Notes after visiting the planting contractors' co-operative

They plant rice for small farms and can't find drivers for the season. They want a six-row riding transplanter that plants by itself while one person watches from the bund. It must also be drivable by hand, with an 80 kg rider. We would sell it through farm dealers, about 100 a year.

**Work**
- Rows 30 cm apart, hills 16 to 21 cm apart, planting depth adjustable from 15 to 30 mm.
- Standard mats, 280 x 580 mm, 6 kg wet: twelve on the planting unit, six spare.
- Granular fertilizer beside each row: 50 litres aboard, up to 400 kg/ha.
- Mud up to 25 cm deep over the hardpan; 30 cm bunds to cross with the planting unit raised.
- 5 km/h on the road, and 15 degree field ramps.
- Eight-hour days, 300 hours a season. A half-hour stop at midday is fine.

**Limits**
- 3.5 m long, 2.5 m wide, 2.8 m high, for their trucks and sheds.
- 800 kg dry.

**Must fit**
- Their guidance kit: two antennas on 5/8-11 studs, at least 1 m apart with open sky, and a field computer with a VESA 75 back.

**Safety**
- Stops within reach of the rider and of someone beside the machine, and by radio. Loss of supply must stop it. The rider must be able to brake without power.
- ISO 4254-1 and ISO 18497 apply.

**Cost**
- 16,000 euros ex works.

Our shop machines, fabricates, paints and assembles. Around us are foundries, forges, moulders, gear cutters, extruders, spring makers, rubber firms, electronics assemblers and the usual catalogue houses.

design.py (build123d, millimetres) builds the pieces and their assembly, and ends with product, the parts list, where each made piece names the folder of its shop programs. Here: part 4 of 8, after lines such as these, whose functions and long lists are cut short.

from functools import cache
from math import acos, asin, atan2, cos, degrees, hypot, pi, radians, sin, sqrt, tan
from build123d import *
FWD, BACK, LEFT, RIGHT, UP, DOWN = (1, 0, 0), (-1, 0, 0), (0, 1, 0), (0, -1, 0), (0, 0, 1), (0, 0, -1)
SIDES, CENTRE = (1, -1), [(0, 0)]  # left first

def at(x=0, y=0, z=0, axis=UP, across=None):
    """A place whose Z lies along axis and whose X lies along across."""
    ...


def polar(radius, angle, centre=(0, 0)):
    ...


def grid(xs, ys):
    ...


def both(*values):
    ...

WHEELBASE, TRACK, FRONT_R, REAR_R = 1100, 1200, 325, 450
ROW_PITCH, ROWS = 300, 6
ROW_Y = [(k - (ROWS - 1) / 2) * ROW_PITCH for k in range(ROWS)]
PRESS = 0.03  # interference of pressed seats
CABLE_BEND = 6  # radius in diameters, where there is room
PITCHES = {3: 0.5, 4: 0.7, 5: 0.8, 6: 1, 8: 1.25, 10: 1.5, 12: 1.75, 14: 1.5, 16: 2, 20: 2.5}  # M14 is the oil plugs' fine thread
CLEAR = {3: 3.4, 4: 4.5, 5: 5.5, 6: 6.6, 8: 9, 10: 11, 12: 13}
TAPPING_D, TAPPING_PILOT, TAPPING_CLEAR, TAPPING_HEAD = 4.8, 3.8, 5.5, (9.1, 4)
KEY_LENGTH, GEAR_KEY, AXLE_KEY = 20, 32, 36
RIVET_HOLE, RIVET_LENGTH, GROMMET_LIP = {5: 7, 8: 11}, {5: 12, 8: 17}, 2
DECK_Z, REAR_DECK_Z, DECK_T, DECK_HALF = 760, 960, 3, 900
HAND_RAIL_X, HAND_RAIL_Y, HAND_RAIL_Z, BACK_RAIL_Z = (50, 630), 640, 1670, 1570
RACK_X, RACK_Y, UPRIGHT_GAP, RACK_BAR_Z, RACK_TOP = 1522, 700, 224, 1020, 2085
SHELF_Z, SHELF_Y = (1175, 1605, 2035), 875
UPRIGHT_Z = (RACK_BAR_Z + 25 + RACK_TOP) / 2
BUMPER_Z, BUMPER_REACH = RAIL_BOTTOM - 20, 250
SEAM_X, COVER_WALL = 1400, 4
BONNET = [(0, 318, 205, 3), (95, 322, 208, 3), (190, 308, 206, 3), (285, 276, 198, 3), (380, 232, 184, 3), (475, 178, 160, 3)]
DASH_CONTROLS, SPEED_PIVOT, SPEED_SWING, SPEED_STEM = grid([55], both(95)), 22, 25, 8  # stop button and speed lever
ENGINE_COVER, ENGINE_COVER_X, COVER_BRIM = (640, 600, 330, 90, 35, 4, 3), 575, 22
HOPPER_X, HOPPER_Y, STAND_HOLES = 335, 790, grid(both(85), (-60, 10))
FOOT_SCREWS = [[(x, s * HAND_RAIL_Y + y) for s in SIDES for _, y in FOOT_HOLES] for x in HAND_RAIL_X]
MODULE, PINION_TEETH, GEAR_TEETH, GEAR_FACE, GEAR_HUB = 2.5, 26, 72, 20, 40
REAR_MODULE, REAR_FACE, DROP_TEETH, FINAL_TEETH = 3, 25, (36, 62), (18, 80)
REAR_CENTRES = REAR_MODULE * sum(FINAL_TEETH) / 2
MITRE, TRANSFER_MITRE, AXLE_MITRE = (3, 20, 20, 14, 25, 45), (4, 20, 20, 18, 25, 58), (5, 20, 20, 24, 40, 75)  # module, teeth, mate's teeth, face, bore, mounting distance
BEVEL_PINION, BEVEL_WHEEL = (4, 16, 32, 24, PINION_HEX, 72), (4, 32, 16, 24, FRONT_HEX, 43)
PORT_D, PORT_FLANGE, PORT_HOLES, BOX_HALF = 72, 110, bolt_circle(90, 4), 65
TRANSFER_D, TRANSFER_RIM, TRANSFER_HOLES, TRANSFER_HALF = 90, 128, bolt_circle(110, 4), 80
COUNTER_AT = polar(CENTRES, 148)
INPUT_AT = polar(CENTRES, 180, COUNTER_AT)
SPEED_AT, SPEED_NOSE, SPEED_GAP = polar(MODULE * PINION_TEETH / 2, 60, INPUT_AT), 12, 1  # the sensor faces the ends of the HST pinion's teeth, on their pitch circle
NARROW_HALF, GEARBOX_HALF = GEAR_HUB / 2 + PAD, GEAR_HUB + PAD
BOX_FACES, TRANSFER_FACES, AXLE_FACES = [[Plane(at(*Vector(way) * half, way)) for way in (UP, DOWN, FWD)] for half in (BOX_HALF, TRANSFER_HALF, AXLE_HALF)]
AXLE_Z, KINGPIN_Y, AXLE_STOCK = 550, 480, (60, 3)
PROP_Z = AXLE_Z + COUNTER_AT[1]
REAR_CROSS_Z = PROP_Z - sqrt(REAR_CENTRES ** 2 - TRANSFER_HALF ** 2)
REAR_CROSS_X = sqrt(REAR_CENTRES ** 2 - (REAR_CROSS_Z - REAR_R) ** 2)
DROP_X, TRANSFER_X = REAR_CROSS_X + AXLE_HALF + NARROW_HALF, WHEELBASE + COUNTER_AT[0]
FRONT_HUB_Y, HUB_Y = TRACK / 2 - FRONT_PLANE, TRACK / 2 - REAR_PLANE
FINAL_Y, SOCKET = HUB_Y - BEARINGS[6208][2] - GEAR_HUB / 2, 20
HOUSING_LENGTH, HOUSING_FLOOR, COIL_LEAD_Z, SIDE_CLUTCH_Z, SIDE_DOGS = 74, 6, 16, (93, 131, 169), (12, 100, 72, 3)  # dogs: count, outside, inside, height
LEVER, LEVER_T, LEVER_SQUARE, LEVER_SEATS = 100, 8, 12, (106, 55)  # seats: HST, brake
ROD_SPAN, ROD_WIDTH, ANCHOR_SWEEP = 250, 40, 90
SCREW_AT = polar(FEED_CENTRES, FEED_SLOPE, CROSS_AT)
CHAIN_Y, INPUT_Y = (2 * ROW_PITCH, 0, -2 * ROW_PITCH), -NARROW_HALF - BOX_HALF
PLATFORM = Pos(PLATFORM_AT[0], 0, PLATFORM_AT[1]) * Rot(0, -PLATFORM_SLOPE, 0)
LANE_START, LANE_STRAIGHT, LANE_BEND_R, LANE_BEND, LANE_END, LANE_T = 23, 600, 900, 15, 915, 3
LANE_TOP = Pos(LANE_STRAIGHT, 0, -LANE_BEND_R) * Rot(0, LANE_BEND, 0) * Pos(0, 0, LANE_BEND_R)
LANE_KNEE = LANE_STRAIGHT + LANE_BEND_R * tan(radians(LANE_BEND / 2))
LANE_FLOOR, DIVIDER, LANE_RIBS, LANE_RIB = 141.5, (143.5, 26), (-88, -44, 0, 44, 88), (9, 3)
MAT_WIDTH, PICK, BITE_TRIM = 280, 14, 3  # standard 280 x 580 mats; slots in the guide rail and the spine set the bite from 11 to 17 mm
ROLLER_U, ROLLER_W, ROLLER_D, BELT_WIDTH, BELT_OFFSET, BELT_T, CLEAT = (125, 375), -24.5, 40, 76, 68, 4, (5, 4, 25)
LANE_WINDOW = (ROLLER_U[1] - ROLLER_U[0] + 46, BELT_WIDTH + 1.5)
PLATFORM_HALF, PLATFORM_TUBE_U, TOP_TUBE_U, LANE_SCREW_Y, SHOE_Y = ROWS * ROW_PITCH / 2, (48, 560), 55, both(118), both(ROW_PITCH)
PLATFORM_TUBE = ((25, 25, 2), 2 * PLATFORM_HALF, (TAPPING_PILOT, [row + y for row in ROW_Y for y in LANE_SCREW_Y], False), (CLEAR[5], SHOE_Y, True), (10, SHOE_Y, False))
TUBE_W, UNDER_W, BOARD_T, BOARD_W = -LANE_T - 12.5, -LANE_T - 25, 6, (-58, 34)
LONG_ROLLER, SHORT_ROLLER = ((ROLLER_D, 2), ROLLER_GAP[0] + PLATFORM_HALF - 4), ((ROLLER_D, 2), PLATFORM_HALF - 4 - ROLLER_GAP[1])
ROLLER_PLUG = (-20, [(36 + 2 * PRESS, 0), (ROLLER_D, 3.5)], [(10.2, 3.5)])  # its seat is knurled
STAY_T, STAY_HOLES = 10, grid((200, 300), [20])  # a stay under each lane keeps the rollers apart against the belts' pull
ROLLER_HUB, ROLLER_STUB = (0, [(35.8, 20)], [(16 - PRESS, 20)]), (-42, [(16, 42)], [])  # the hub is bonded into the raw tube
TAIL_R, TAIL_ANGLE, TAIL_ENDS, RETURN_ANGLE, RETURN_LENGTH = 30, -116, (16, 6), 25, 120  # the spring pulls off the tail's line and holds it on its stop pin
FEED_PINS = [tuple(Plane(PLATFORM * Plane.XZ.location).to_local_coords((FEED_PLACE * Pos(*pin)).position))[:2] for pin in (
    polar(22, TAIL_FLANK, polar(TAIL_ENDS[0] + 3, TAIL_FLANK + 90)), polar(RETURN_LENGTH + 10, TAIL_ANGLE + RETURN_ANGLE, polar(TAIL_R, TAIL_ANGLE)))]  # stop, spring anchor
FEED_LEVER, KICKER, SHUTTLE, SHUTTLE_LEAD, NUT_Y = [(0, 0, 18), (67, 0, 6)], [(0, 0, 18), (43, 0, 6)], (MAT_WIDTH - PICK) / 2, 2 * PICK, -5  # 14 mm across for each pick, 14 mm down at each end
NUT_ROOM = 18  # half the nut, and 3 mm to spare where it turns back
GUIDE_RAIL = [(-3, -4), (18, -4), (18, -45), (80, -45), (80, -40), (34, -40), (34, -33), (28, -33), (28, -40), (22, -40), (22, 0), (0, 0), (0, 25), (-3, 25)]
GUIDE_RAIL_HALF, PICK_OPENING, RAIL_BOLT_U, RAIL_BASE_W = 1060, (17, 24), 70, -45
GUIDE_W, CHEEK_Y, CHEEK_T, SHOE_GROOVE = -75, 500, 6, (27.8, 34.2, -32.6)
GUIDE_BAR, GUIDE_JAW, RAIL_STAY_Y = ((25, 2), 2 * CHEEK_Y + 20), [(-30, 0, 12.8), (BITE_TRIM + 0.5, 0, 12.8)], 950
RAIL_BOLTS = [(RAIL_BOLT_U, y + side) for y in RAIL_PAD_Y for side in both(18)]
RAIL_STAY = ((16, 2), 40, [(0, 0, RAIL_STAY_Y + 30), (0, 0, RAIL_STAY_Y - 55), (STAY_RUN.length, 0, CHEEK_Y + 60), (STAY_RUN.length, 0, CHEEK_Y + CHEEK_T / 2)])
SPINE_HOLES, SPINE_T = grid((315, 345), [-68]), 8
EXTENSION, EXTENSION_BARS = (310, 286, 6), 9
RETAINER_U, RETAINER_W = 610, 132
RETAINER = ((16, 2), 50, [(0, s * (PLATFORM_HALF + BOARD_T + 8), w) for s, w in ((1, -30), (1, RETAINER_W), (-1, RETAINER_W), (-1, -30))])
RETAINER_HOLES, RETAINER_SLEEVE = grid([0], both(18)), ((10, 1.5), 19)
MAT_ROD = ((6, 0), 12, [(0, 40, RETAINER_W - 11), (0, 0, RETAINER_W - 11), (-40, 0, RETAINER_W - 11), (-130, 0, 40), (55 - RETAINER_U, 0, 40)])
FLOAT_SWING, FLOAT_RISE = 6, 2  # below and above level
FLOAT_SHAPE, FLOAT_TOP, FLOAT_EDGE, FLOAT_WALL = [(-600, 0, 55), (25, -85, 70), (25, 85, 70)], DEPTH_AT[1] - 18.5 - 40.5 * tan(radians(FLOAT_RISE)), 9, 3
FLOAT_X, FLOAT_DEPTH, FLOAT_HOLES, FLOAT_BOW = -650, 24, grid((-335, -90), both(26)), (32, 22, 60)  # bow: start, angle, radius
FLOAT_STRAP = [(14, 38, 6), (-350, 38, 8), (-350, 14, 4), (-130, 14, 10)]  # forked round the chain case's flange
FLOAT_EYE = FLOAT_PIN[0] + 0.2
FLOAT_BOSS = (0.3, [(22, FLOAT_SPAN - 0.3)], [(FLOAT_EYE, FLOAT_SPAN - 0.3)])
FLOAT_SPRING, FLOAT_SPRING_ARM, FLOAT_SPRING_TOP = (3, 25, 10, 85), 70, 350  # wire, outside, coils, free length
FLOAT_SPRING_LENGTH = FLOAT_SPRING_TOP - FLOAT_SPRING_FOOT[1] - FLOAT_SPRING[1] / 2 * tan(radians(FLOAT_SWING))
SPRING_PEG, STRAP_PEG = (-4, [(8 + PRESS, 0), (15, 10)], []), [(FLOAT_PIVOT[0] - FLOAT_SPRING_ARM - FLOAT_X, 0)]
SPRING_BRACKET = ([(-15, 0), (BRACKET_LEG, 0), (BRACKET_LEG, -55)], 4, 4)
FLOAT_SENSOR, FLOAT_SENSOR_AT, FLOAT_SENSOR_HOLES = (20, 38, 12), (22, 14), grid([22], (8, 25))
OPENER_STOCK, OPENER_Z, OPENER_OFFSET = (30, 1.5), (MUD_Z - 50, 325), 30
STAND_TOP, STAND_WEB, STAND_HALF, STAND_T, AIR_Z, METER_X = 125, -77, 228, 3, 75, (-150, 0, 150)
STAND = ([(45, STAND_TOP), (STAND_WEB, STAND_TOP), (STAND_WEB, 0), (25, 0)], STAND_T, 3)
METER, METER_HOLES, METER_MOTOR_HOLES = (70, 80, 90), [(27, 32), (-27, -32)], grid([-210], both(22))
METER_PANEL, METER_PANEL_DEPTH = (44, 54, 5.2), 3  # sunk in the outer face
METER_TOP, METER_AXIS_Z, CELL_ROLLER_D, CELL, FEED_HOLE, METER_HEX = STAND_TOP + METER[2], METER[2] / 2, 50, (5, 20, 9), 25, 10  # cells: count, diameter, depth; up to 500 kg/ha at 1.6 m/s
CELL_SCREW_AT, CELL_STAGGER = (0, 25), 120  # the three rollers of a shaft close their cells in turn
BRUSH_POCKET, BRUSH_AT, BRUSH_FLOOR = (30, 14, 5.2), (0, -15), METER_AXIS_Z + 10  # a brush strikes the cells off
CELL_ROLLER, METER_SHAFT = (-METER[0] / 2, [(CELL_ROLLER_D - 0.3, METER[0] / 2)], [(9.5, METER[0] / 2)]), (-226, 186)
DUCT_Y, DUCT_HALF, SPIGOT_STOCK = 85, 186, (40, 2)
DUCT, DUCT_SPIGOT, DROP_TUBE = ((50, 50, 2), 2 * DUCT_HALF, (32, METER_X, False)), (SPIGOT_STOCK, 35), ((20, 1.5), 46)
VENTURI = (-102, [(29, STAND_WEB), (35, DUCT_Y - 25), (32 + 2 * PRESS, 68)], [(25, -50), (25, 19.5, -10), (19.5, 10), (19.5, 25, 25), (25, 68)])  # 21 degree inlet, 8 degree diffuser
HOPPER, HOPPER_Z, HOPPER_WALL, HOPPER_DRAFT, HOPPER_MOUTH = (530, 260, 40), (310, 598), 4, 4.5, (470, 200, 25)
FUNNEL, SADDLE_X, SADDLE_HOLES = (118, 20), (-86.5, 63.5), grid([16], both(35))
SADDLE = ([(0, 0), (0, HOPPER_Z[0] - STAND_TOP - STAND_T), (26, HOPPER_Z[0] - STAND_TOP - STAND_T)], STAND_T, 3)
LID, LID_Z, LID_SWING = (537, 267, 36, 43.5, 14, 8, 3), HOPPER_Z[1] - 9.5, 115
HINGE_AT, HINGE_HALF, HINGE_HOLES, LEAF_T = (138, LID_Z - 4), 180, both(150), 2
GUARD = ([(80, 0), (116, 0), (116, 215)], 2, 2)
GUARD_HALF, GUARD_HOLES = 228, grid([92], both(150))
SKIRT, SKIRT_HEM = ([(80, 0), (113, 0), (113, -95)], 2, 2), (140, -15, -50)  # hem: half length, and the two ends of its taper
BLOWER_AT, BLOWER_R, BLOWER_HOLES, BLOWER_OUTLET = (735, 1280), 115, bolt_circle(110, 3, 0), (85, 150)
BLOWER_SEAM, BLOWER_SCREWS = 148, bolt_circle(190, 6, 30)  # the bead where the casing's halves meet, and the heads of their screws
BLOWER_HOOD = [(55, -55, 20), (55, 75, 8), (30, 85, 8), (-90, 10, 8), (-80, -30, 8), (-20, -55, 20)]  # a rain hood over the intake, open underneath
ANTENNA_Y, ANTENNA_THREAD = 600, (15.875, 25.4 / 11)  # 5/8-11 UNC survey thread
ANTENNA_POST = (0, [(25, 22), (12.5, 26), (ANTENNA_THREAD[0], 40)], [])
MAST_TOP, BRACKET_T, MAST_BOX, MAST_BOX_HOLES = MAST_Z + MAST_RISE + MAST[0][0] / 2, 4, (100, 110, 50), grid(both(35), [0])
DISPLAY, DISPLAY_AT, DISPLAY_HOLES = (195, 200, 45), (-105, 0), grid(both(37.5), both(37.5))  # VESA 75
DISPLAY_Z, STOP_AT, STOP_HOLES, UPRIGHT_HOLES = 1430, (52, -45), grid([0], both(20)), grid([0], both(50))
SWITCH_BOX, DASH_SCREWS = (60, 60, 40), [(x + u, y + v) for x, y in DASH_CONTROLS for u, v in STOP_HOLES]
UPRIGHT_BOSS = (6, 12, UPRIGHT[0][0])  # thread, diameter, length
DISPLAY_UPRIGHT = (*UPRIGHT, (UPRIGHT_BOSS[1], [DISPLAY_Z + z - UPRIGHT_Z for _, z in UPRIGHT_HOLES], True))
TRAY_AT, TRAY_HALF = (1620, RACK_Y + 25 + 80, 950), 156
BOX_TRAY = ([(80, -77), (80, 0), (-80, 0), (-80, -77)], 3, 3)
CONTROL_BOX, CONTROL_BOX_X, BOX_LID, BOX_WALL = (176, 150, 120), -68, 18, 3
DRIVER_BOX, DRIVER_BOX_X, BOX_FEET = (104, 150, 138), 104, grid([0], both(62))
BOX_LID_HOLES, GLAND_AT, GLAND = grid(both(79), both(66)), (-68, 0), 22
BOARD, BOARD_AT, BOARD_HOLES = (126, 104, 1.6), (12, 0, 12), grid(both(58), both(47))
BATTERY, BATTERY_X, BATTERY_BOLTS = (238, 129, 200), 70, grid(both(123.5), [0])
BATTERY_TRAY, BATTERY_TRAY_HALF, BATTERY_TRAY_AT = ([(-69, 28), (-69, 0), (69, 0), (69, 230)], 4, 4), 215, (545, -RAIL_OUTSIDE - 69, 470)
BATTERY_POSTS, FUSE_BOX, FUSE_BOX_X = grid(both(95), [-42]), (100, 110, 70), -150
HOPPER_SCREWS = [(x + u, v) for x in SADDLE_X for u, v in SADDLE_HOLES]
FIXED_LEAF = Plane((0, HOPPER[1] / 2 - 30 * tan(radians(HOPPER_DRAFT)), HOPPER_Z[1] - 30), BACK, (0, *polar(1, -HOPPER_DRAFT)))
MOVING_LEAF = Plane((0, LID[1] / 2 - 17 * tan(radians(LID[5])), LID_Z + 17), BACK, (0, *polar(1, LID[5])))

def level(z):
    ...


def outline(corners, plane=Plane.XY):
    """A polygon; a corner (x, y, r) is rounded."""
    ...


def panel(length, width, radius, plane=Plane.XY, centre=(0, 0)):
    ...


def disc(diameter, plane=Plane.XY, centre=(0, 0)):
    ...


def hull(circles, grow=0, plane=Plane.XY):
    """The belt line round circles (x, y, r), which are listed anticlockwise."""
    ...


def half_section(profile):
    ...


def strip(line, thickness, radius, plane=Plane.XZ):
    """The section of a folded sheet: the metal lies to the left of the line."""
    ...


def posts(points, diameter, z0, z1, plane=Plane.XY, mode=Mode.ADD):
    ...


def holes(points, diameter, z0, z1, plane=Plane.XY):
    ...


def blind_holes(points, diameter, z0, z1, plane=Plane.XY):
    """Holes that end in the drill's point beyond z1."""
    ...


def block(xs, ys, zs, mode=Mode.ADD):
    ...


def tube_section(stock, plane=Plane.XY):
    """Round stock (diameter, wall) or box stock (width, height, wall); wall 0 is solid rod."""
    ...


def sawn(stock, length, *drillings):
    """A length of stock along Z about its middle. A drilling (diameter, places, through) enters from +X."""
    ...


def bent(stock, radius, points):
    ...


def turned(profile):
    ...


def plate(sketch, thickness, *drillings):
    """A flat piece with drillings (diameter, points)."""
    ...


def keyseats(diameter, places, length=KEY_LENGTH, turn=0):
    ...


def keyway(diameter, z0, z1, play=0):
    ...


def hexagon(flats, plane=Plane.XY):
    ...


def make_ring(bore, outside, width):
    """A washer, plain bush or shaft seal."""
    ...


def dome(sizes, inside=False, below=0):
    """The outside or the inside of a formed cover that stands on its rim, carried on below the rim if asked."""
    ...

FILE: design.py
def make_rail_stay():
    return bent(*RAIL_STAY)


def make_rail_pad():
    return plate(panel(50, 60, 4, centre=(RAIL_BOLT_U - 13, 0)), CHEEK_T, (6, grid([RAIL_BOLT_U], both(18))))


def bite_slots(points):
    with BuildSketch() as slots:
        with Locations(*points):
            SlotCenterToCenter(2 * BITE_TRIM, CLEAR[6])
    return slots.sketch


def make_guide_rail():
    with BuildPart() as rail:
        extrude(outline(GUIDE_RAIL, Plane.XZ), GUIDE_RAIL_HALF, both=True)
        for y in ROW_Y:
            extrude(panel(2 * PICK_OPENING[0], PICK_OPENING[1], 5.5, level(-5), (0, y)), 31, mode=Mode.SUBTRACT)
        extrude(bite_slots(RAIL_BOLTS), -RAIL_BASE_W, dir=DOWN, mode=Mode.SUBTRACT)
    return rail.part


def float_form(wall=0):
    """A ski: the sole turns up at the bow."""
    start, angle, radius = FLOAT_BOW
    knee = (start - wall * tan(radians(angle / 2)), wall - FLOAT_DEPTH / 2)
    with BuildPart() as shape:
        extrude(hull(FLOAT_SHAPE, -wall), 100, both=True)
        extrude(strip([(-700, knee[1]), knee, polar(120, angle, knee)], FLOAT_DEPTH - 2 * wall, radius + wall), 200, both=True, mode=Mode.INTERSECT)
        skins, flanks = [{edge for face in shape.faces() if (abs(face.normal_at().Z) > 0.5) == lying for edge in face.edges()} for lying in (True, False)]
        fillet([edge for edge in shape.edges() if edge in skins and edge in flanks], FLOAT_EDGE - wall)
    return shape.part


def make_float():
    with BuildPart() as hollow:
        add(float_form())
        add(float_form(FLOAT_WALL), mode=Mode.SUBTRACT)
        holes(FLOAT_HOLES, RIVET_HOLE[5], 0, FLOAT_DEPTH)
    return hollow.part


def make_float_strap():
    return plate(outline(FLOAT_STRAP + [(x, -y, r) for x, y, r in FLOAT_STRAP[::-1]]), CHEEK_T, (CLEAR[5], FLOAT_HOLES), (8, STRAP_PEG))


def make_float_boss():
    return turned(FLOAT_BOSS)


def make_float_ear():
    """Its lower edge stops the strap."""
    stop = [polar(run, FLOAT_SWING, polar(FLOAT_BOSS[1][0][0] / 2, FLOAT_SWING - 90)) for run in (18, 32)]
    return plate(outline([(-19.5, -9), *stop, (33, 34, 4), (12, 34, 4), (-19.5, 12)]), LEVER_T, (FLOAT_EYE, CENTRE), (CLEAR[4], FLOAT_SENSOR_HOLES))


def make_float_spring():
    wire, outside, *_ = FLOAT_SPRING
    return make_ring(outside - 2 * wire, outside, FLOAT_SPRING_LENGTH)


def make_spring_bracket():
    return channel(SPRING_BRACKET, 20, (8, CENTRE, 0, SPRING_BRACKET[1]))


def make_spring_peg():
    return turned(SPRING_PEG)


def make_float_sensor():
    return plate(panel(*FLOAT_SENSOR[:2], 2, centre=FLOAT_SENSOR_AT), FLOAT_SENSOR[2], (4, FLOAT_SENSOR_HOLES))


def make_opener():
    with BuildPart() as opener:
        extrude(tube_section(OPENER_STOCK, level(-20)), OPENER_Z[1] - OPENER_Z[0] + 20)
        split(bisect_by=Plane((0, 0, 0), z_dir=(1, 0, 1)))
    return opener.part


def lane_form(half=ROW_PITCH / 2 - 0.25, below=0, beyond=0):
    """The lane's section carried up the slope and round its bend; with below, all that lies under it."""
    side = [(LANE_FLOOR, 0), DIVIDER, (half, DIVIDER[1])]
    line = [(-y, w) for y, w in side[::-1]] + [(y + k * LANE_RIB[0], LANE_RIB[1] * (not k)) for y in LANE_RIBS for k in (-1, 0, 1)] + side
    with BuildSketch() as section:
        add(strip(line[::-1], LANE_T, 3.5, Plane.XY))
    shape = section.face()
    if below:
        shape = (Face.make_rect(2 * half, 2 * below) - shape).faces().sort_by(Axis.Y)[0]
    knee = Plane.YZ.offset(LANE_STRAIGHT) * shape
    with BuildPart() as lane:
        extrude(knee, LANE_STRAIGHT - LANE_START + beyond, dir=BACK)
        revolve(knee, Axis((LANE_STRAIGHT, 0, -LANE_BEND_R), LEFT), LANE_BEND)
        extrude(LANE_TOP * (Plane.YZ * shape), 200, dir=Plane(LANE_TOP).x_dir)
        split(bisect_by=Plane.YZ.offset(LANE_END + beyond), keep=Keep.BOTTOM)
    return lane.part


def make_lane():
    with BuildPart() as lane:
        add(lane_form())
        for y in both(BELT_OFFSET):
            extrude(panel(*LANE_WINDOW, 5.5, centre=(sum(ROLLER_U) / 2, y)), 8, both=True, mode=Mode.SUBTRACT)
        holes(grid(PLATFORM_TUBE_U, LANE_SCREW_Y) + STAY_HOLES, TAPPING_CLEAR, -8, 8)
        holes(grid([TOP_TUBE_U], LANE_SCREW_Y), TAPPING_CLEAR, -8, 8, Plane(LANE_TOP))
    return lane.part


def make_extension():
    length, width, thickness = EXTENSION
    with BuildPart() as grille:
        add(plate(outline([(-12, -131), (30, -131), (45, -width / 2), (length - 12, -width / 2, 30), (length - 12, width / 2, 30), (45, width / 2), (30, 131), (-12, 131), (-12, 102), (36, 102, 4), (36, -102, 4), (-12, -102)]),
                  thickness, (TAPPING_CLEAR, grid([0], LANE_SCREW_Y))))
        with BuildSketch():
            with Locations((length / 2 + 12, 0)):
                with GridLocations(120, 29, 2, EXTENSION_BARS):
                    RectangleRounded(110, 17, 5)
        extrude(amount=thickness, mode=Mode.SUBTRACT)
    return grille.part


def lane_line(w, start, end):
    """Corners of the line that follows the lanes at height w."""
    top = (LANE_TOP * Pos(end, 0, w)).position
    return [(start, w), (LANE_KNEE + w * tan(radians(LANE_BEND / 2)), w, LANE_BEND_R + w), (top.X, top.Z)]


def make_side_board():
    low, high = lane_line(BOARD_W[0], 105, 85), lane_line(BOARD_W[1], 4, 85)
    return plate(outline([(4, 3), (24, 3), (24, -30), (88, -30), *low[:2], (*low[2], 25), (*high[2], 25), high[1], (*high[0], 8)]), BOARD_T, (10, grid(ROLLER_U, [ROLLER_W])),
                 (6, [(RETAINER_U, w) for _, w in RETAINER_HOLES]))


def make_platform_tube():
    return sawn(*PLATFORM_TUBE)


def make_spine():
    low, high = PLATFORM_TUBE_U[0] + 12.5, PLATFORM_TUBE_U[1] - 12.5
    return plate(outline([(low, -7), (low, -24), (84, -24, 4), (86, -70, 10), (150, -80), (high - 40, -80, 20), (high, -24), (high, -7), (high - 30, -7), (high - 70, -50, 20), (101, -50, 5), (101, -7, 5)])
                 - bite_slots(SPINE_HOLES), SPINE_T)


def make_shoe():
    with BuildPart() as shoe:
        block((22.4, 60), both(30), (RAIL_BASE_W + 5.1, UNDER_W))
        block(SHOE_GROOVE[:2], both(30), (RAIL_BASE_W, SHOE_GROOVE[2]), Mode.SUBTRACT)
        holes([(PLATFORM_TUBE_U[0], 0)], 5, RAIL_BASE_W, UNDER_W)
    return shoe.part


def make_guide_block():
    """Its jaw opens down the slope, so that a worn block comes off the bar."""
    with BuildPart() as guide:
        block((-20, 28), (-22, UNDER_W - GUIDE_W), both(20))
        extrude(hull(GUIDE_JAW), 20, both=True, mode=Mode.SUBTRACT)
        holes(CENTRE, 5, GUIDE_W - UNDER_W, GUIDE_W - UNDER_W + 18, Plane.XZ)
    return guide.part


def make_long_roller():
    return sawn(*LONG_ROLLER)


def make_short_roller():
    return sawn(*SHORT_ROLLER)


def make_roller_plug():
    return turned(ROLLER_PLUG)


def make_roller_hub():
    return turned(ROLLER_HUB)


def make_roller_stub():
    return turned(ROLLER_STUB)


def make_roller_stay():
    with BuildPart() as stay:
        extrude(panel(ROLLER_U[1] - ROLLER_U[0] - ROLLER_D - 0.5, 32, 3, centre=(sum(ROLLER_U) / 2, -LANE_T - 16)), STAY_T)
        blind_holes([(u, STAY_T / 2) for u, _ in STAY_HOLES], TAPPING_PILOT, LANE_T, LANE_T + 12, Plane.XZ)
    return stay.part


def make_feed_lever():
    tail = polar(TAIL_R, TAIL_ANGLE)
    return plate(hull(FEED_LEVER) + hull([(0, 0, TAIL_ENDS[0]), (*tail, TAIL_ENDS[1])]), 12, (22, CENTRE), (4, [tail]))


def make_feed_bracket():
    root = PLATFORM_TUBE_U[1] - 12.5
    return plate(outline([(root, -7), (500, -7), (392, -27, 6), (392, -47, 6), (470, -56, 30), (506, -101, 8), (530, -101, 8), (536, -24), (root, -24)]), SPINE_T, (6, FEED_PINS))


def make_return_spring():
    return plate(disc(12), RETURN_LENGTH, (9.6, CENTRE))


def make_kicker():
    with BuildPart() as kicker:
        add(plate(hull(KICKER), KEY_LENGTH, (20 - PRESS, CENTRE)))
        keyway(20, 0, KEY_LENGTH)
    return kicker.part


def make_feed_belt():
    line, (length, height, pitch) = [(u, 0, ROLLER_D / 2) for u in ROLLER_U], CLEAT
    with BuildPart() as belt:
        with BuildSketch():
            add(hull(line, BELT_T))
            with Locations(*grid(range(ROLLER_U[0] + pitch, ROLLER_U[1], pitch), both(ROLLER_D / 2 + BELT_T))):
                Rectangle(length, 2 * height - 0.2)
            add(hull(line), mode=Mode.SUBTRACT)
        extrude(amount=BELT_WIDTH / 2, both=True)
    return belt.part


def make_shuttle_screw():
    with BuildPart() as screw:  # its crossed grooves are not drawn
        revolve(half_section((2 * INPUT_Y - 35, [(25, 2 * INPUT_Y + 46.5), (36, NUT_Y - SHUTTLE - NUT_ROOM), (28, NUT_Y + SHUTTLE + NUT_ROOM), (20, CHEEK_Y + 20)], [])), Axis.Z)
        keyseats(25, [2 * INPUT_Y])
        for side in SIDES:
            keyseats(20, [ROW_PITCH + side * SHUTTLE + 0.5], turn=90 * side)
    return screw.part


def make_shuttle_nut():
    axis = Plane(PLATFORM).to_local_coords(Vector(SCREW_AT[0], 0, SCREW_AT[1]))
    with BuildPart() as nut:
        extrude(hull([(axis.X, axis.Z, 20)] + [(u, w, 9) for u, w in SPINE_HOLES[::-1]]), 15)
        posts([(axis.X, axis.Z)], 40, -15, 0)
        holes([(axis.X, axis.Z)], 28.1, -15, 15)
        holes(SPINE_HOLES, 6, 0, 15)
    return nut.part


def make_screw_bearing():
    with BuildPart() as bearing:
        add(plate(hull([(-32, 0, 9), (0, 0, 22), (32, 0, 9), (0, 0, 22)]), 8, (CLEAR[6], grid(both(32), [0]))))
        posts(CENTRE, 36, 8, 18)
        holes(CENTRE, 20.08, 0, 18)
    return bearing.part


def make_retainer():
    with BuildPart() as bow:
        add(bent(*RETAINER))
        holes(RETAINER_HOLES, RETAINER_SLEEVE[0][0], -2 * PLATFORM_HALF, 2 * PLATFORM_HALF, Plane.XZ)
    return bow.part


def make_retainer_sleeve():
    return sawn(*RETAINER_SLEEVE)


def make_mat_rod():
    return bent(*MAT_ROD)


def make_seedling_mat(reach=800):
    """Soil with its rows of tufts; a furrow clears the mat rod."""
    bend_end = LANE_STRAIGHT + LANE_BEND_R * radians(LANE_BEND)
    with BuildPart() as mat:
        extrude(outline(lane_line(4.2, 20, 30) + lane_line(26, 20, 30)[::-1], Plane.XZ), MAT_WIDTH / 2, both=True)
        if reach > bend_end:
            with Locations(LANE_TOP):
                block((10, reach - bend_end), both(MAT_WIDTH / 2), (10.2, 26))
        tufts = []
        for row, u in enumerate(range(80, reach - 25, 52)):
            lean = min(degrees(max(u - LANE_STRAIGHT, 0) / LANE_BEND_R), LANE_BEND)
            seat = Pos(min(u, LANE_STRAIGHT), 0, -LANE_BEND_R) * Rot(0, lean, 0) * Pos(max(u - bend_end, 0), 0, LANE_BEND_R + 24)
            for k, y in enumerate((-101, -37, 37, 101)):
                height = 92 if abs(u + 20 - RETAINER_U) < 40 else 112 + 12 * ((2 * row + k) % 3)
                tufts.append(seat * Pos(0, y, 0) * Solid.make_loft([Wire.make_rect(51, 63), Pos(22, 0, height) * Wire.make_rect(30, 44)], True))
        add(tufts)
    return mat.part


def make_full_load():
    """Two mats end to end, up to the top of the extension."""
    return make_seedling_mat(1160)


# ---------------------------------------------------------------- fertilizer unit


def channel(fold, half, *drillings):
    """A folded strip along Y, with drillings (diameter, points, from, to) along Z."""
    with BuildPart() as piece:
        extrude(strip(*fold), half, both=True)
        for diameter, points, z0, z1 in drillings:
            holes(points, diameter, z0, z1)
    return piece.part


def crosswise(points, shift=0):
    """Points as a channel sees them that lies along X."""
    return [(y, -x - shift) for x, y in points]


def make_stand():
    top = (STAND_TOP - STAND_T, STAND_TOP)
    screws = [p for x in METER_X for p in crosswise(METER_HOLES, x)] + crosswise(METER_MOTOR_HOLES)
    with BuildPart() as stand:
        add(channel(STAND, STAND_HALF, (CLEAR[8], crosswise(STAND_HOLES), 0, STAND_T), (CLEAR[5], screws, *top), (22, grid([0], METER_X), *top)))
        holes(grid(METER_X, [AIR_Z]), 35.4, STAND_WEB, STAND_WEB + STAND_T, Plane.YZ)
    return stand.part


def make_stand_end():
    low, high, web = STAND_T, STAND_TOP - STAND_T, STAND_WEB + STAND_T
    return plate(outline([(web, low, 6), (25, low), (DUCT_Y + 27, AIR_Z - 32, 10), (DUCT_Y + 27, AIR_Z + 25), (75, AIR_Z + 25), (45, high), (web, high, 6)]), STAND_T,
                 (SPIGOT_STOCK[0] - 2 * SPIGOT_STOCK[1], [(DUCT_Y, AIR_Z)]), (84, [(-15, STAND_TOP / 2)]))


def make_duct():
    with BuildPart() as duct:
        add(sawn(*DUCT))
        holes([(DUCT_Y - y, x) for y, x in GUARD_HOLES], TAPPING_PILOT, 0, 30, Plane.XZ)
    return duct.part


def make_duct_spigot():
    return sawn(*DUCT_SPIGOT)

def make_duct_cap():
    return turned((-20, [(SPIGOT_STOCK[0] + 5, 3)], [(SPIGOT_STOCK[0], 0), (0, 3)]))


def make_saddle():
    with BuildPart() as saddle:
        add(channel(SADDLE, 45, (CLEAR[5], SADDLE_HOLES, 100, 200)))
        extrude(hull([(0, METER_AXIS_Z + 6, 14), (60, METER_AXIS_Z + 6, 14)], 0, Plane.YZ), -STAND_T, mode=Mode.SUBTRACT)
    return saddle.part


def make_venturi():
    with BuildPart() as venturi:
        revolve(half_section(VENTURI), Axis.Z)
        holes(CENTRE, DROP_TUBE[0][0], 12, 20, Plane.YZ)
        holes(CENTRE, 16, 0, 20, Plane.YZ)
    return venturi.part


def make_drop_tube():
    return sawn(*DROP_TUBE)


def make_meter_body():
    with BuildPart() as body:
        block(both(METER[0] / 2), both(METER[1] / 2), (0, METER[2]))
        holes([(0, METER_AXIS_Z)], CELL_ROLLER_D, -METER[0], METER[0], Plane.YZ)
        holes(CENTRE, FEED_HOLE, METER_AXIS_Z, METER[2])
        holes(CENTRE, DROP_TUBE[0][0] + 0.5, 0, METER_AXIS_Z)
        holes(METER_HOLES, 5, 0, 17)
        extrude(panel(*BRUSH_POCKET, level(BRUSH_FLOOR), BRUSH_AT), METER[2], mode=Mode.SUBTRACT)
        extrude(panel(*METER_PANEL, Plane.XZ.offset(-METER[1] / 2), (0, METER_AXIS_Z)), METER_PANEL_DEPTH, mode=Mode.SUBTRACT)
    return body.part


def make_meter_brush():
    with BuildPart() as brush:
        extrude(panel(*BRUSH_POCKET, level(METER[2]), BRUSH_AT), -10)
        block(both(12), (BRUSH_AT[1], BRUSH_AT[1] + 5), (BRUSH_FLOOR, METER[2] - 10))
        holes([(0, METER_AXIS_Z)], CELL_ROLLER_D, -METER[0], METER[0], Plane.YZ)
    return brush.part


def make_cell_roller():
    count, diameter, depth = CELL
    with BuildPart() as roller:
        revolve(half_section(CELL_ROLLER), Axis.Z)
        extrude(hexagon(METER_HEX - 2 * PRESS), METER[0], both=True, mode=Mode.SUBTRACT)
        holes([CELL_SCREW_AT], 5, 0, CELL_ROLLER_D, Plane.XZ)
        for k in range(count):
            blind_holes(CENTRE, diameter, CELL_ROLLER_D, CELL_ROLLER_D / 2 - depth, Plane.YZ.rotated((0, 0, 360 * k / count)))
    return roller.part


def make_meter_shaft():
    return plate(hexagon(METER_HEX, level(METER_SHAFT[0])), METER_SHAFT[1] - METER_SHAFT[0])


def make_meter_motor():
    with BuildPart() as motor:
        extrude(panel(76, 2 * METER_AXIS_Z, 12, Plane.YZ.offset(-228), (0, METER_AXIS_Z)), 36)
        posts([(-210, 66)], 42, 38, 110, Plane.XZ)
        holes([(0, METER_AXIS_Z)], 20.1, -228, -192, Plane.YZ)
        holes(METER_MOTOR_HOLES, 5, 0, 15)
    return motor.part


def make_meter_motor_hub():
    with BuildPart() as hub:
        posts(CENTRE, 20, -228, -190)
        extrude(hexagon(METER_HEX - PRESS), -228, mode=Mode.SUBTRACT)
    return hub.part


def hopper_form(wall=0):
    (length, width, corner), (floor, top), (mouth, lean) = HOPPER, HOPPER_Z, FUNNEL
    less, narrower = [wall / cos(radians(a)) + s * wall * tan(radians(a)) for a, s in ((HOPPER_DRAFT, 1), (lean, -1))]
    with BuildPart() as shape:
        extrude(panel(length - 2 * less, width - 2 * less, corner - less, -level(top - wall)), top - floor - 2 * wall, taper=HOPPER_DRAFT)
        for x in METER_X:
            extrude(disc(mouth - 2 * narrower, -level(floor + wall), (x, 0)), floor - METER_TOP, taper=lean)
        feet, *_, joints, _, brim = shape.edges().group_by(Axis.Z)
        fillet(feet + brim + [e for e in joints if not e.is_closed], 7 - wall)
        fillet([e for e in shape.edges().filter_by_position(Axis.Z, floor + wall - 0.01, floor + wall + 0.01) if e.is_closed], 1 + wall)
    return shape.part


def make_hopper():
    with BuildPart() as hopper:
        add(hopper_form())
        add(hopper_form(HOPPER_WALL), mode=Mode.SUBTRACT)
        extrude(panel(*HOPPER_MOUTH, level(HOPPER_Z[1])), -10, mode=Mode.SUBTRACT)
        holes(grid(METER_X, [0]), FEED_HOLE, METER_TOP, METER_TOP + 10)
        holes(HOPPER_SCREWS, RIVET_HOLE[5], HOPPER_Z[0], HOPPER_Z[0] + HOPPER_WALL + 1)
        holes(grid(HINGE_HOLES, [0]), RIVET_HOLE[5], -15, 0, FIXED_LEAF)
    return hopper.part


def make_hopper_lid():
    with BuildPart() as lid:
        with Locations((0, 0, LID_Z)):
            add(dome(LID))
            add(dome(LID, True), mode=Mode.SUBTRACT)
        holes(grid(HINGE_HOLES, [0]), RIVET_HOLE[5], -10, 0, MOVING_LEAF)
    return lid.part


def make_hinge_leaf(fixed):
    """A leaf of the lid's hinge; the fixed one carries the pin and the lip that stops the lid."""
    face, pin = FIXED_LEAF if fixed else MOVING_LEAF, Plane.YZ.shift_origin((0, *HINGE_AT))
    reach, stop = face.to_local_coords(pin.origin).Y, Plane(pin.location * Rot(0, 0, -LID_SWING) * pin.location.inverse() * MOVING_LEAF.location)
    with BuildPart() as leaf:
        extrude(panel(2 * HINGE_HALF, 18, 3, face), LEAF_T)
        for x in (both(120) + [0] if fixed else both(60)):
            extrude(panel(59, abs(reach), 1, face, (x, reach / 2)), LEAF_T)
            posts(CENTRE, 7.6, x - 29.9, x + 29.9, pin)
            if fixed:
                block((x - 29, x + 29), (HINGE_AT[0] - 8.5, HINGE_AT[0]), (HINGE_AT[1] - 3.6, HINGE_AT[1] - 1.6))
        holes(grid(HINGE_HOLES, [0]), CLEAR[5], 0, LEAF_T, face)
        if fixed:
            posts(CENTRE, 4, -149, 149, pin)
            extrude(panel(56, 14, 1, stop.offset(LEAF_T), (0, stop.to_local_coords(pin.origin).Y + 7)), LEAF_T)
        else:
            holes(CENTRE, 4.1, -HINGE_HALF, HINGE_HALF, pin)
    return leaf.part


def make_duct_skirt():
    half, high, low = SKIRT_HEM
    edge = [(half, SKIRT[0][-1][1] - 5), (half, low), (DUCT_HALF, high), (DUCT_HALF, 5)]
    with BuildPart() as skirt:
        add(channel(SKIRT, DUCT_HALF + 5, (TAPPING_CLEAR, GUARD_HOLES, 0, SKIRT[1])))
        extrude(outline(edge + [(-y, z) for y, z in edge[::-1]], Plane.YZ), 150, mode=Mode.INTERSECT)
    return skirt.part


def make_meter_guard():
    return channel(GUARD, GUARD_HALF, (TAPPING_CLEAR, GUARD_HOLES, 0, GUARD[1]))


def make_blower_bracket():
    return plate(outline([(HAND_RAIL_X[1] - BLOWER_AT[0] - 15, -70, 8), (75, -70, 40), (75, 70, 40), (HAND_RAIL_X[1] - BLOWER_AT[0] - 15, 70, 8)]), BRACKET_T, (CLEAR[6], BLOWER_HOLES), (40, CENTRE))


def make_blower():
    with BuildPart() as hood:
        extrude(outline(BLOWER_HOOD, level(191)), 41, taper=5)
        posts(CENTRE, 90, 191, 229)
        extrude(outline([(0, 0), (30, 30), (0, 110), (-100, 50), (-40, -10)], level(207)), 22, mode=Mode.SUBTRACT)
    with BuildPart() as blower:
        revolve(outline([(0, 0), (66, 0), (66, 14), (42, 14), (42, 100), (BLOWER_R, 100, 25), (BLOWER_R, 195, 25), (60, 205), (45, 205), (45, 190), (BLOWER_R - 5, 188, 20),
                         (BLOWER_R - 5, 105, 20), (5.05, 105), (5.05, 60), (0, 60)], Plane.XZ), Axis.Z)
        posts([BLOWER_OUTLET], SPIGOT_STOCK[0], -110, -45, Plane.XZ)
        holes(BLOWER_HOLES, 6, 0, 14)
        for y in range(-36, 37, 12):
            block(both(sqrt(52 ** 2 - y ** 2)), (y - 2, y + 2), (201, 205))
        add(hood.part)
        extrude(disc(2 * BLOWER_R + 6, level(BLOWER_SEAM)) - disc(2 * BLOWER_R - 2, level(BLOWER_SEAM)), 4)
        holes([BLOWER_OUTLET], SPIGOT_STOCK[0] - 4, -110, -30, Plane.XZ)
        posts(BLOWER_SCREWS, 9, 195, 204)
    return blower.part


def make_impeller():
    with BuildPart() as impeller:
        posts(CENTRE, 10, 60.5, 112)
        posts(CENTRE, 150, 110, 113)
        with BuildSketch(level(113)):
            with PolarLocations(56, 10):
                Rectangle(38, 2.5, rotation=25)
        extrude(amount=68)
    return impeller.part


@cache
def make_spare_mat():
    with BuildPart() as mat:
        block(both(290), both(MAT_WIDTH / 2), (0, 24))
        for k, (x, y) in enumerate(grid(range(-240, 241, 96), (-92, 0, 92))):
            extrude(outline([polar(60, 45 + 90 * n + 4 * (k % 3 - 1), (x, y)) for n in range(4)], level(24)), 110, taper=7)
    return mat.part


# ---------------------------------------------------------------- guidance kit and supply


def make_antenna_post():
    return turned(ANTENNA_POST)


def make_antenna():
    with BuildPart() as antenna:
        revolve(outline([(0, 0), (15, 0), (17, 22), (62, 38, 2), (62, 46, 4), (30, 55, 60), (0, 55)], Plane.XZ), Axis.Z)
        posts([(0, 12)], 13, -34, -12, Plane.YZ)  # TNC socket
        holes(CENTRE, ANTENNA_THREAD[0], 0, 20)
    return antenna.part


def make_mast_pad():
    return plate(panel(MAST_BOX[0], 70, 8), BRACKET_T, (CLEAR[5], MAST_BOX_HOLES))


def make_sealed_box(sizes, points, thread):
    """A bought unit in a sealed case, tapped from below, with the seam of its lid."""
    length, width, height = sizes
    with BuildPart() as case:
        extrude(panel(length, width, 10), 0.8 * height)
        extrude(panel(length - 2, width - 2, 9, level(0.8 * height)), 1)
        extrude(panel(length, width, 10, level(0.8 * height + 1)), 0.2 * height - 1)
        fillet(case.edges().group_by(Axis.Z)[-1], 4)
        holes(points, thread, 0, 14)
    return case.part


def make_display():
    with BuildPart() as display:
        add(make_sealed_box(DISPLAY, DISPLAY_HOLES, 4))
        extrude(panel(DISPLAY[0] - 30, DISPLAY[1] - 60, 3, level(DISPLAY[2]), (0, -12)), -1.5, mode=Mode.SUBTRACT)
        posts(grid(range(-60, 61, 30), [78]), 14, DISPLAY[2], DISPLAY[2] + 2)
    return display.part


def make_stop_button():
    with BuildPart() as button:
        add(make_sealed_box(SWITCH_BOX, STOP_HOLES, 4))
        revolve(outline([(0, 40), (14, 40), (14, 54), (20, 56), (20, 68, 6), (0, 70)], Plane.XZ), Axis.Z)
    return button.part


def make_speed_control():
    pivot = Plane.XZ.shift_origin((0, 0, SPEED_PIVOT))
    roots = [polar(SPEED_STEM / 2, angle) for angle in (-SPEED_SWING, 180 + SPEED_SWING)]
    with BuildPart() as control:
        add(make_sealed_box(SWITCH_BOX, STOP_HOLES, 4))
        extrude(outline([roots[0], polar(30, 90 - SPEED_SWING, roots[0]), polar(30, 90 + SPEED_SWING, roots[1]), roots[1]], pivot), SPEED_STEM / 2 + 0.1, both=True, mode=Mode.SUBTRACT)
        holes(CENTRE, 16.1, -10.1, 10.1, pivot)
    return control.part


def make_speed_lever():
    with BuildPart() as lever:
        posts(CENTRE, 16, -10, 10, Plane.XZ)
        block(both(SPEED_STEM / 2), both(SPEED_STEM / 2), (0, 80))
        revolve(outline([(0, 75), (9, 75), (17, 125, 10), (0, 125)], Plane.XZ), Axis.Z)
    return lever.part


def make_display_upright():
    return sawn(*DISPLAY_UPRIGHT)


def make_upright_boss():
    return make_ring(*UPRIGHT_BOSS)


def make_display_bracket():
    screws = [(x + u, y + v) for (x, y), points in ((DISPLAY_AT, DISPLAY_HOLES), (STOP_AT, STOP_HOLES)) for u, v in points]
    return plate(outline([(-155, -50, 10), (-20, -80, 20), (80, -80, 10), (80, -10, 10), (16, -10, 10), (16, 65, 10), (-155, 50, 10)]), BRACKET_T, (CLEAR[6], UPRIGHT_HOLES), (CLEAR[4], screws))


def make_box_tray():
    feet = crosswise(BOX_FEET, CONTROL_BOX_X) + crosswise(BOX_FEET, DRIVER_BOX_X)
    return channel(BOX_TRAY, TRAY_HALF, (CLEAR[5], feet, -3, 0), (36, crosswise([GLAND_AT], CONTROL_BOX_X) + crosswise(CENTRE, DRIVER_BOX_X), -3, 0))


def make_control_box():
    length, width, height = CONTROL_BOX
    bosses = [(x + BOARD_AT[0], y) for x, y in BOARD_HOLES]
    with BuildPart() as box:
        extrude(panel(length, width, 10), height)
        extrude(panel(length - 2 * BOX_WALL, width - 2 * BOX_WALL, 7, level(BOX_WALL)), height, mode=Mode.SUBTRACT)
        for points, diameter, z0, z1 in ((BOX_LID_HOLES, 15, 0, height), (bosses, 7, 0, BOARD_AT[2]), (BOX_FEET, 12, 0, 16), ([GLAND_AT], GLAND + 10, -20, BOX_WALL)):
            posts(points, diameter, z0, z1)
        for points, diameter, z0, z1 in ((BOX_LID_HOLES, 4, height - 14, height), (bosses, 3, BOX_WALL, BOARD_AT[2]), (BOX_FEET, 5, 0, 14), ([GLAND_AT], GLAND, -20, BOX_WALL)):
            holes(points, diameter, z0, z1)
    return box.part


def make_control_box_lid():
    with BuildPart() as lid:
        extrude(panel(*CONTROL_BOX[:2], 10), BOX_LID)
        fillet(lid.edges().group_by(Axis.Z)[-1], 4)
        extrude(panel(CONTROL_BOX[0] - 8, CONTROL_BOX[1] - 8, 45), BOX_LID - BOX_WALL, mode=Mode.SUBTRACT)
        holes(BOX_LID_HOLES, CLEAR[4], 0, BOX_LID)
        holes(BOX_LID_HOLES, 8, 6, BOX_LID)
    return lid.part


def make_controller_board():
    return plate(panel(*BOARD[:2], 3), BOARD[2], (3.2, BOARD_HOLES))


def make_battery_tray():
    return channel(BATTERY_TRAY, BATTERY_TRAY_HALF, (CLEAR[8], crosswise(BATTERY_BOLTS, BATTERY_X), 0, 4), (CLEAR[5], crosswise(MAST_BOX_HOLES, FUSE_BOX_X), 0, 4))


def make_battery():
    with BuildPart() as battery:
        extrude(panel(*BATTERY[:2], 6), BATTERY[2])
        fillet(battery.edges().group_by(Axis.Z)[0], 5)
        posts(BATTERY_POSTS, 17, BATTERY[2], BATTERY[2] + 18)
    return battery.part


def make_battery_bar():
    return plate(panel(2 * BATTERY_BOLTS[0][0] + 24, 30, 6), BRACKET_T, (CLEAR[8], BATTERY_BOLTS))


# ---------------------------------------------------------------- the parts list

COPIES, PLACES, BOXES, BODIES, JOINED = {}, {}, {}, {"chassis": []}, []
FLIP = Rot(180, 0, 0)


def on(frames, *places):
    """Each of the places in each of the frames."""
    return [frame * place for frame in frames for place in places]


def spots(points, z=0, flip=False):
    return [Pos(x, y, z) * Rot(180 * flip, 0, 0) for x, y in points]


def along(*heights):
    return [Pos(0, 0, z) for z in heights]


def fit(label, piece, places, body="chassis", **joins):
    """Copies of a piece, listed under the label "Piece" or "Piece: use". They share the bodies evenly, and are joined to what they touch under the labels named."""
    kind, bodies, copies = label.split(":")[0], [body] if isinstance(body, str) else body, [place * piece for place in places]
    box = Solid.from_bounding_box(piece.bounding_box(optimal=False))
    for k, place in enumerate(places):
        name = f"{kind}-{sum(n.rpartition('-')[0] == kind for n in PLACES) + 1}"
        PLACES[name], BOXES[name] = place, box
        COPIES.setdefault(label, []).append(name)
        BODIES.setdefault(bodies[k * len(bodies) // len(places)], []).append(name)
    JOINED.extend((label, other, how) for how, others in joins.items() for other in others.split(" + "))
    return copies


def one(label, k=0):
    return COPIES[label][k]


def joins():
    def near(a, b):
        """Whether a's box, seen from b, meets b's."""
        seen = BOXES[a].moved(PLACES[b].inverse() * PLACES[a]).bounding_box(optimal=False)
        own = BOXES[b].bounding_box(optimal=False)
        return all(low < high + 0.3 for p, q in ((seen, own), (own, seen)) for low, high in zip(p.min, q.max))

    body_of = {name: body for body, names in BODIES.items() for name in names}
    return [[a, b, how] for label, other, how in JOINED for a in COPIES[label] for b in COPIES[other] if body_of[a] == body_of[b] and near(a, b) and near(b, a)]


def made(material, finish, *names, **more):
    return {name: {"folder": name.lower().replace(" ", "_"), "material": material, "finish": finish, **more} for name in names}


def bought(what, material, finish, grams, threads=(), **more):
    return {"bought": what, "material": material, "finish": finish, "grams": grams, **({"threads": list(threads)} if threads else {}), **more}


def threads(points, size, z0, z1, plane=Plane.XY, male=False, pitch=None):
    return [{"male": male, "d": size, "pitch": pitch or PITCHES[size], "from": plane.from_local_coords((x, y, z0)), "to": plane.from_local_coords((x, y, z1))} for x, y in points]


def axis_of(place):
    return {"at": place.position, "axis": Plane(place).z_dir}


def joint(name, carrier, place, kind="hinge", **more):
    """A joint about or along the place's Z, which moves the body of its own name."""
    return {"name": name, "type": kind, "on": carrier, "moves": name, **axis_of(place), **more}


def couple(follower, driver, ratio, *between, **more):
    return {"follows": follower, "drive": driver, "ratio": ratio, "between": list(between), **more}


def cable(diameter, finish, *stations):
    """A cable that runs from point to point and rounds each corner; a body's name among the points holds for those that follow."""
    body, bodies, points = "chassis", [], []
    for station in stations:
        if isinstance(station, str):
            body = station
        else:
            bodies.append(body)
            points.append(station.position if isinstance(station, Location) else Vector(station))
    runs = [b - a for a, b in zip(points, points[1:])]
    turns = [0, *(tan(radians(a.get_angle(b) / 2)) for a, b in zip(runs, runs[1:])), 0]
    room = [0.98 * run.length / (a + b) for run, a, b in zip(runs, turns, turns[1:])]
    through = []
    for k, run in enumerate(runs):
        for end, sense in ((k, 1), (k + 1, -1)):
            setback = turns[end] * min(CABLE_BEND * diameter, *room[max(end - 1, 0):end + 1])
            through.append([bodies[end], points[end] + run.normalized() * sense * setback, run.normalized()])
    return {"d": diameter, "finish": finish, "through": through}


def order(steps, share=0, shares=1):
    """A step is (what, way, travel, ...): labels joined by " + " ("/1" picks a copy, "/each" takes them in turn), or (count, steps) for like groups that are built aside. A way such as "+Z" is the piece's own; a function gives it for each copy."""
    def mine(label, k, n):
        label, _, index = label.partition("/")
        names = COPIES[label][k * len(COPIES[label]) // n:(k + 1) * len(COPIES[label]) // n]
        return [names[int(index)]] if index.isdigit() else names

    def first(what):
        return what.split(" + ")[0] if isinstance(what, str) else first(what[1][0][0])

    def route(name, moves):
        frame = Plane(PLACES[name])
        ways = [getattr(frame, way[1].lower() + "_dir") * int(way[0] + "1") if isinstance(way, str) else Vector(way(name) if callable(way) else way) for way in moves[::2]]
        if len(ways) == 1:
            return {"from": [round(v, 6) for v in ways[0]], "travel": moves[1]}
        return {"path": [[round(v, 4) for v in way * travel] for way, travel in zip(ways, moves[1::2])]}

    listed = []
    for what, *moves in steps:
        if isinstance(what, str):
            batch = []
            for names in zip(*[mine(label, share, shares) for label in what.split(" + ")]):
                way = {"in_place": moves[0]} if len(moves) == 1 else route(names[0], moves)
                if batch and len(names) == 1 and "/each" not in what and batch[-1] == {"put": batch[-1]["put"], **way}:
                    batch[-1]["put"] += names
                else:
                    batch.append({"put": list(names), **way})
            listed += batch
        else:
            count, inner = what
            for k in range(share * count, (share + 1) * count):
                lead = mine(first(what), k, shares * count)[0]
                group = f"{lead} with {len(inner)} steps"
                listed += [{"group": group, "steps": order(inner, k, shares * count)}, {"put": ["@" + group], **route(lead, moves)}]
    return listed


S235, S355, C45, CRMO, CASE_STEEL, STAINLESS = "mild steel S235", "structural steel S355", "steel C45", "alloy steel 42CrMo4", "case-hardening steel 16MnCr5", "stainless steel 304"
A356, AL6061, AL6063, AL5052, ACETAL = "aluminium A356", "aluminium 6061-T6", "aluminium 6063-T6", "aluminium 5052-H32", "acetal (POM)"
WHITE, BLACK, GREY, MUD = "#f1efe8 paint", "black paint", "#a9a7ab paint", "#2b2a2c paint"
WHITE_PLASTIC, BLUE_PLASTIC, NAVY_PLASTIC, GREY_PLASTIC = "#f1efe8 plastic", "#2a4fb8 plastic", "#10142e plastic", "#555a63 plastic"


def meshed(gear, teeth, place, other_teeth):
    """The place, turned about its Z until its gear's gaps meet the teeth of the first gear."""
    contact = ((gear * Pos(0, 0, 1)).position + (place * Pos(0, 0, 1)).position) / 2
    seen = [Plane(p).to_local_coords(contact) for p in (gear, place)]
    first, second = [degrees(atan2(p.Y, p.X)) for p in seen]
    ways = [Plane(p).z_dir.cross(contact - p.position) for p in (gear, place)]
    sense = 1 if ways[0].dot(ways[1]) > 0 else -1
    return place * Rot(0, 0, second + (180 - sense * first * teeth) / other_teeth)


def keys_of(shaft, places, diameter=25):
    return on(places, *along(*shaft[1][diameter]))


def long_keys(shaft, places, k=0):
    return on(places, *along(*shaft[2][k][2]))


def port_screws(places, z=10, points=PORT_HOLES):
    return on(places, *spots(points, z))


def handed(places):
    """Flat pieces are turned over on the left of a chain case."""
    return [place * FLIP if Plane(place).z_dir.Y > 0 else place for place in places]


def clear_of(height):
    """The way that leads each copy off an axle at that height."""
    return lambda name: UP if PLACES[name].position.Z > height else DOWN


def outboard(name):
    return LEFT if PLACES[name].position.Y > 0 else RIGHT


def outward(name):
    """Away from the copy's chain case."""
    return LEFT if PLACES[name].position.Y % (2 * ROW_PITCH) < ROW_PITCH else RIGHT


def push_rod_joints(name, carrier, place, travel):
    return [joint(name + " case", carrier, place), joint(name + " rod", name + " case", place * at(ROD_SPAN / 2, 0, ROD_WIDTH / 2, FWD), "slide", range=travel)]


if __name__ == "__main__":
    bonnet_place, cover_place = Pos(SEAM_X, 0, DECK_Z), Pos(ENGINE_COVER_X, 0, DECK_Z)
    bonnet_top, crown_place = on([bonnet_place], *along(BONNET[-1][0], BONNET[-1][0] + GROMMET_LIP))
    foot_nuts = spots(FOOT_SCREWS[0], REAR_DECK_Z - DECK_T) + spots(FOOT_SCREWS[1], DECK_Z - DECK_T)
    racks = [Pos(RACK_X, s * RACK_Y, 0) for s in SIDES]
    uprights = on(racks, *[at(x, 0, UPRIGHT_Z, UP, LEFT) for x in both(UPRIGHT_GAP / 2)])
    shelves = [Pos(RACK_X, s * SHELF_Y, z) for s in SIDES for z in SHELF_Z]
    marker_place = Pos(RACK_X + 25 + BUMPER_REACH + 28, 0, BUMPER_Z + 6)

    # Places of the shafts, clocked tooth by tooth from the front axle
    gearbox = at(WHEELBASE, GEARBOX_HALF, AXLE_Z, RIGHT)
    speed_sensor = gearbox * Pos(*SPEED_AT, GEARBOX_HALF)
    heads = [at(WHEELBASE, s * KINGPIN_Y, AXLE_Z, DOWN, (0, -s, 0)) for s in SIDES]
    half_shafts = [at(WHEELBASE, s * KINGPIN_Y, AXLE_Z, (0, -s, 0)) for s in SIDES]
    kingpins = [meshed(shaft, TRANSFER_MITRE[1], head, TRANSFER_MITRE[1]) for shaft, head in zip(half_shafts, heads)]
    foot_pinions = on(kingpins, Pos(0, 0, AXLE_Z - FRONT_R) * FLIP)
    knuckles = [at(WHEELBASE, s * KINGPIN_Y, FRONT_R, (0, s, 0), UP) for s in SIDES]
    hub_bevels = [meshed(pinion, BEVEL_PINION[1], knuckle, BEVEL_WHEEL[1]) for pinion, knuckle in zip(foot_pinions, knuckles)]
    front_hubs = on(hub_bevels, Pos(0, 0, FRONT_HUB_Y - KINGPIN_Y))
    transfer_box = at(TRANSFER_X, -TRANSFER_HALF, PROP_Z, LEFT, BACK)
    counter = meshed(gearbox, GEAR_TEETH, transfer_box, PINION_TEETH)
    hst_place, brake_place = [at(WHEELBASE + x, 2 * GEARBOX_HALF, PROP_Z, LEFT) for x, _ in (INPUT_AT, COUNTER_AT)]
    hst_output = meshed(counter, GEAR_TEETH, hst_place, PINION_TEETH)
    prop = meshed(counter, MITRE[1], at(TRANSFER_X, -TRANSFER_HALF, PROP_Z, BACK), MITRE[1])
    drop_case = at(DROP_X, 0, REAR_CROSS_Z, BACK, (0, -TRANSFER_HALF, PROP_Z - REAR_CROSS_Z))
    drop = meshed(prop, DROP_TEETH[0], at(REAR_CROSS_X, 0, REAR_CROSS_Z, FWD), DROP_TEETH[1])
    rear_box = at(REAR_CROSS_X, 0, REAR_CROSS_Z, LEFT)
    rear_cross = meshed(drop, MITRE[1], rear_box, MITRE[1])
    finals = [at(0, s * FINAL_Y, REAR_R, (0, s, 0), (REAR_CROSS_X, 0, REAR_CROSS_Z - REAR_R)) for s in SIDES]
    rear_hubs = [meshed(rear_cross, FINAL_TEETH[0], at(0, s * HUB_Y, REAR_R, (0, s, 0)), FINAL_TEETH[1]) for s in SIDES]
    clutch_place = drop_case * Pos(REAR_CENTRES, 0, NARROW_HALF)
    final_ports = on(finals + [drop_case], Pos(REAR_CENTRES, 0, -NARROW_HALF) * FLIP)
    housings, rear_sides = on([rear_box], *[face.location for face in AXLE_FACES[:2]]), on([rear_cross], Location(), FLIP)
    clutch_flanges, rear_flanges = on(housings, *along(HOUSING_LENGTH)), final_ports[:2]
    prop_flange, transfer_cap, transfer_flange = final_ports[2], *[transfer_box * face.location for face in TRANSFER_FACES[1:]]
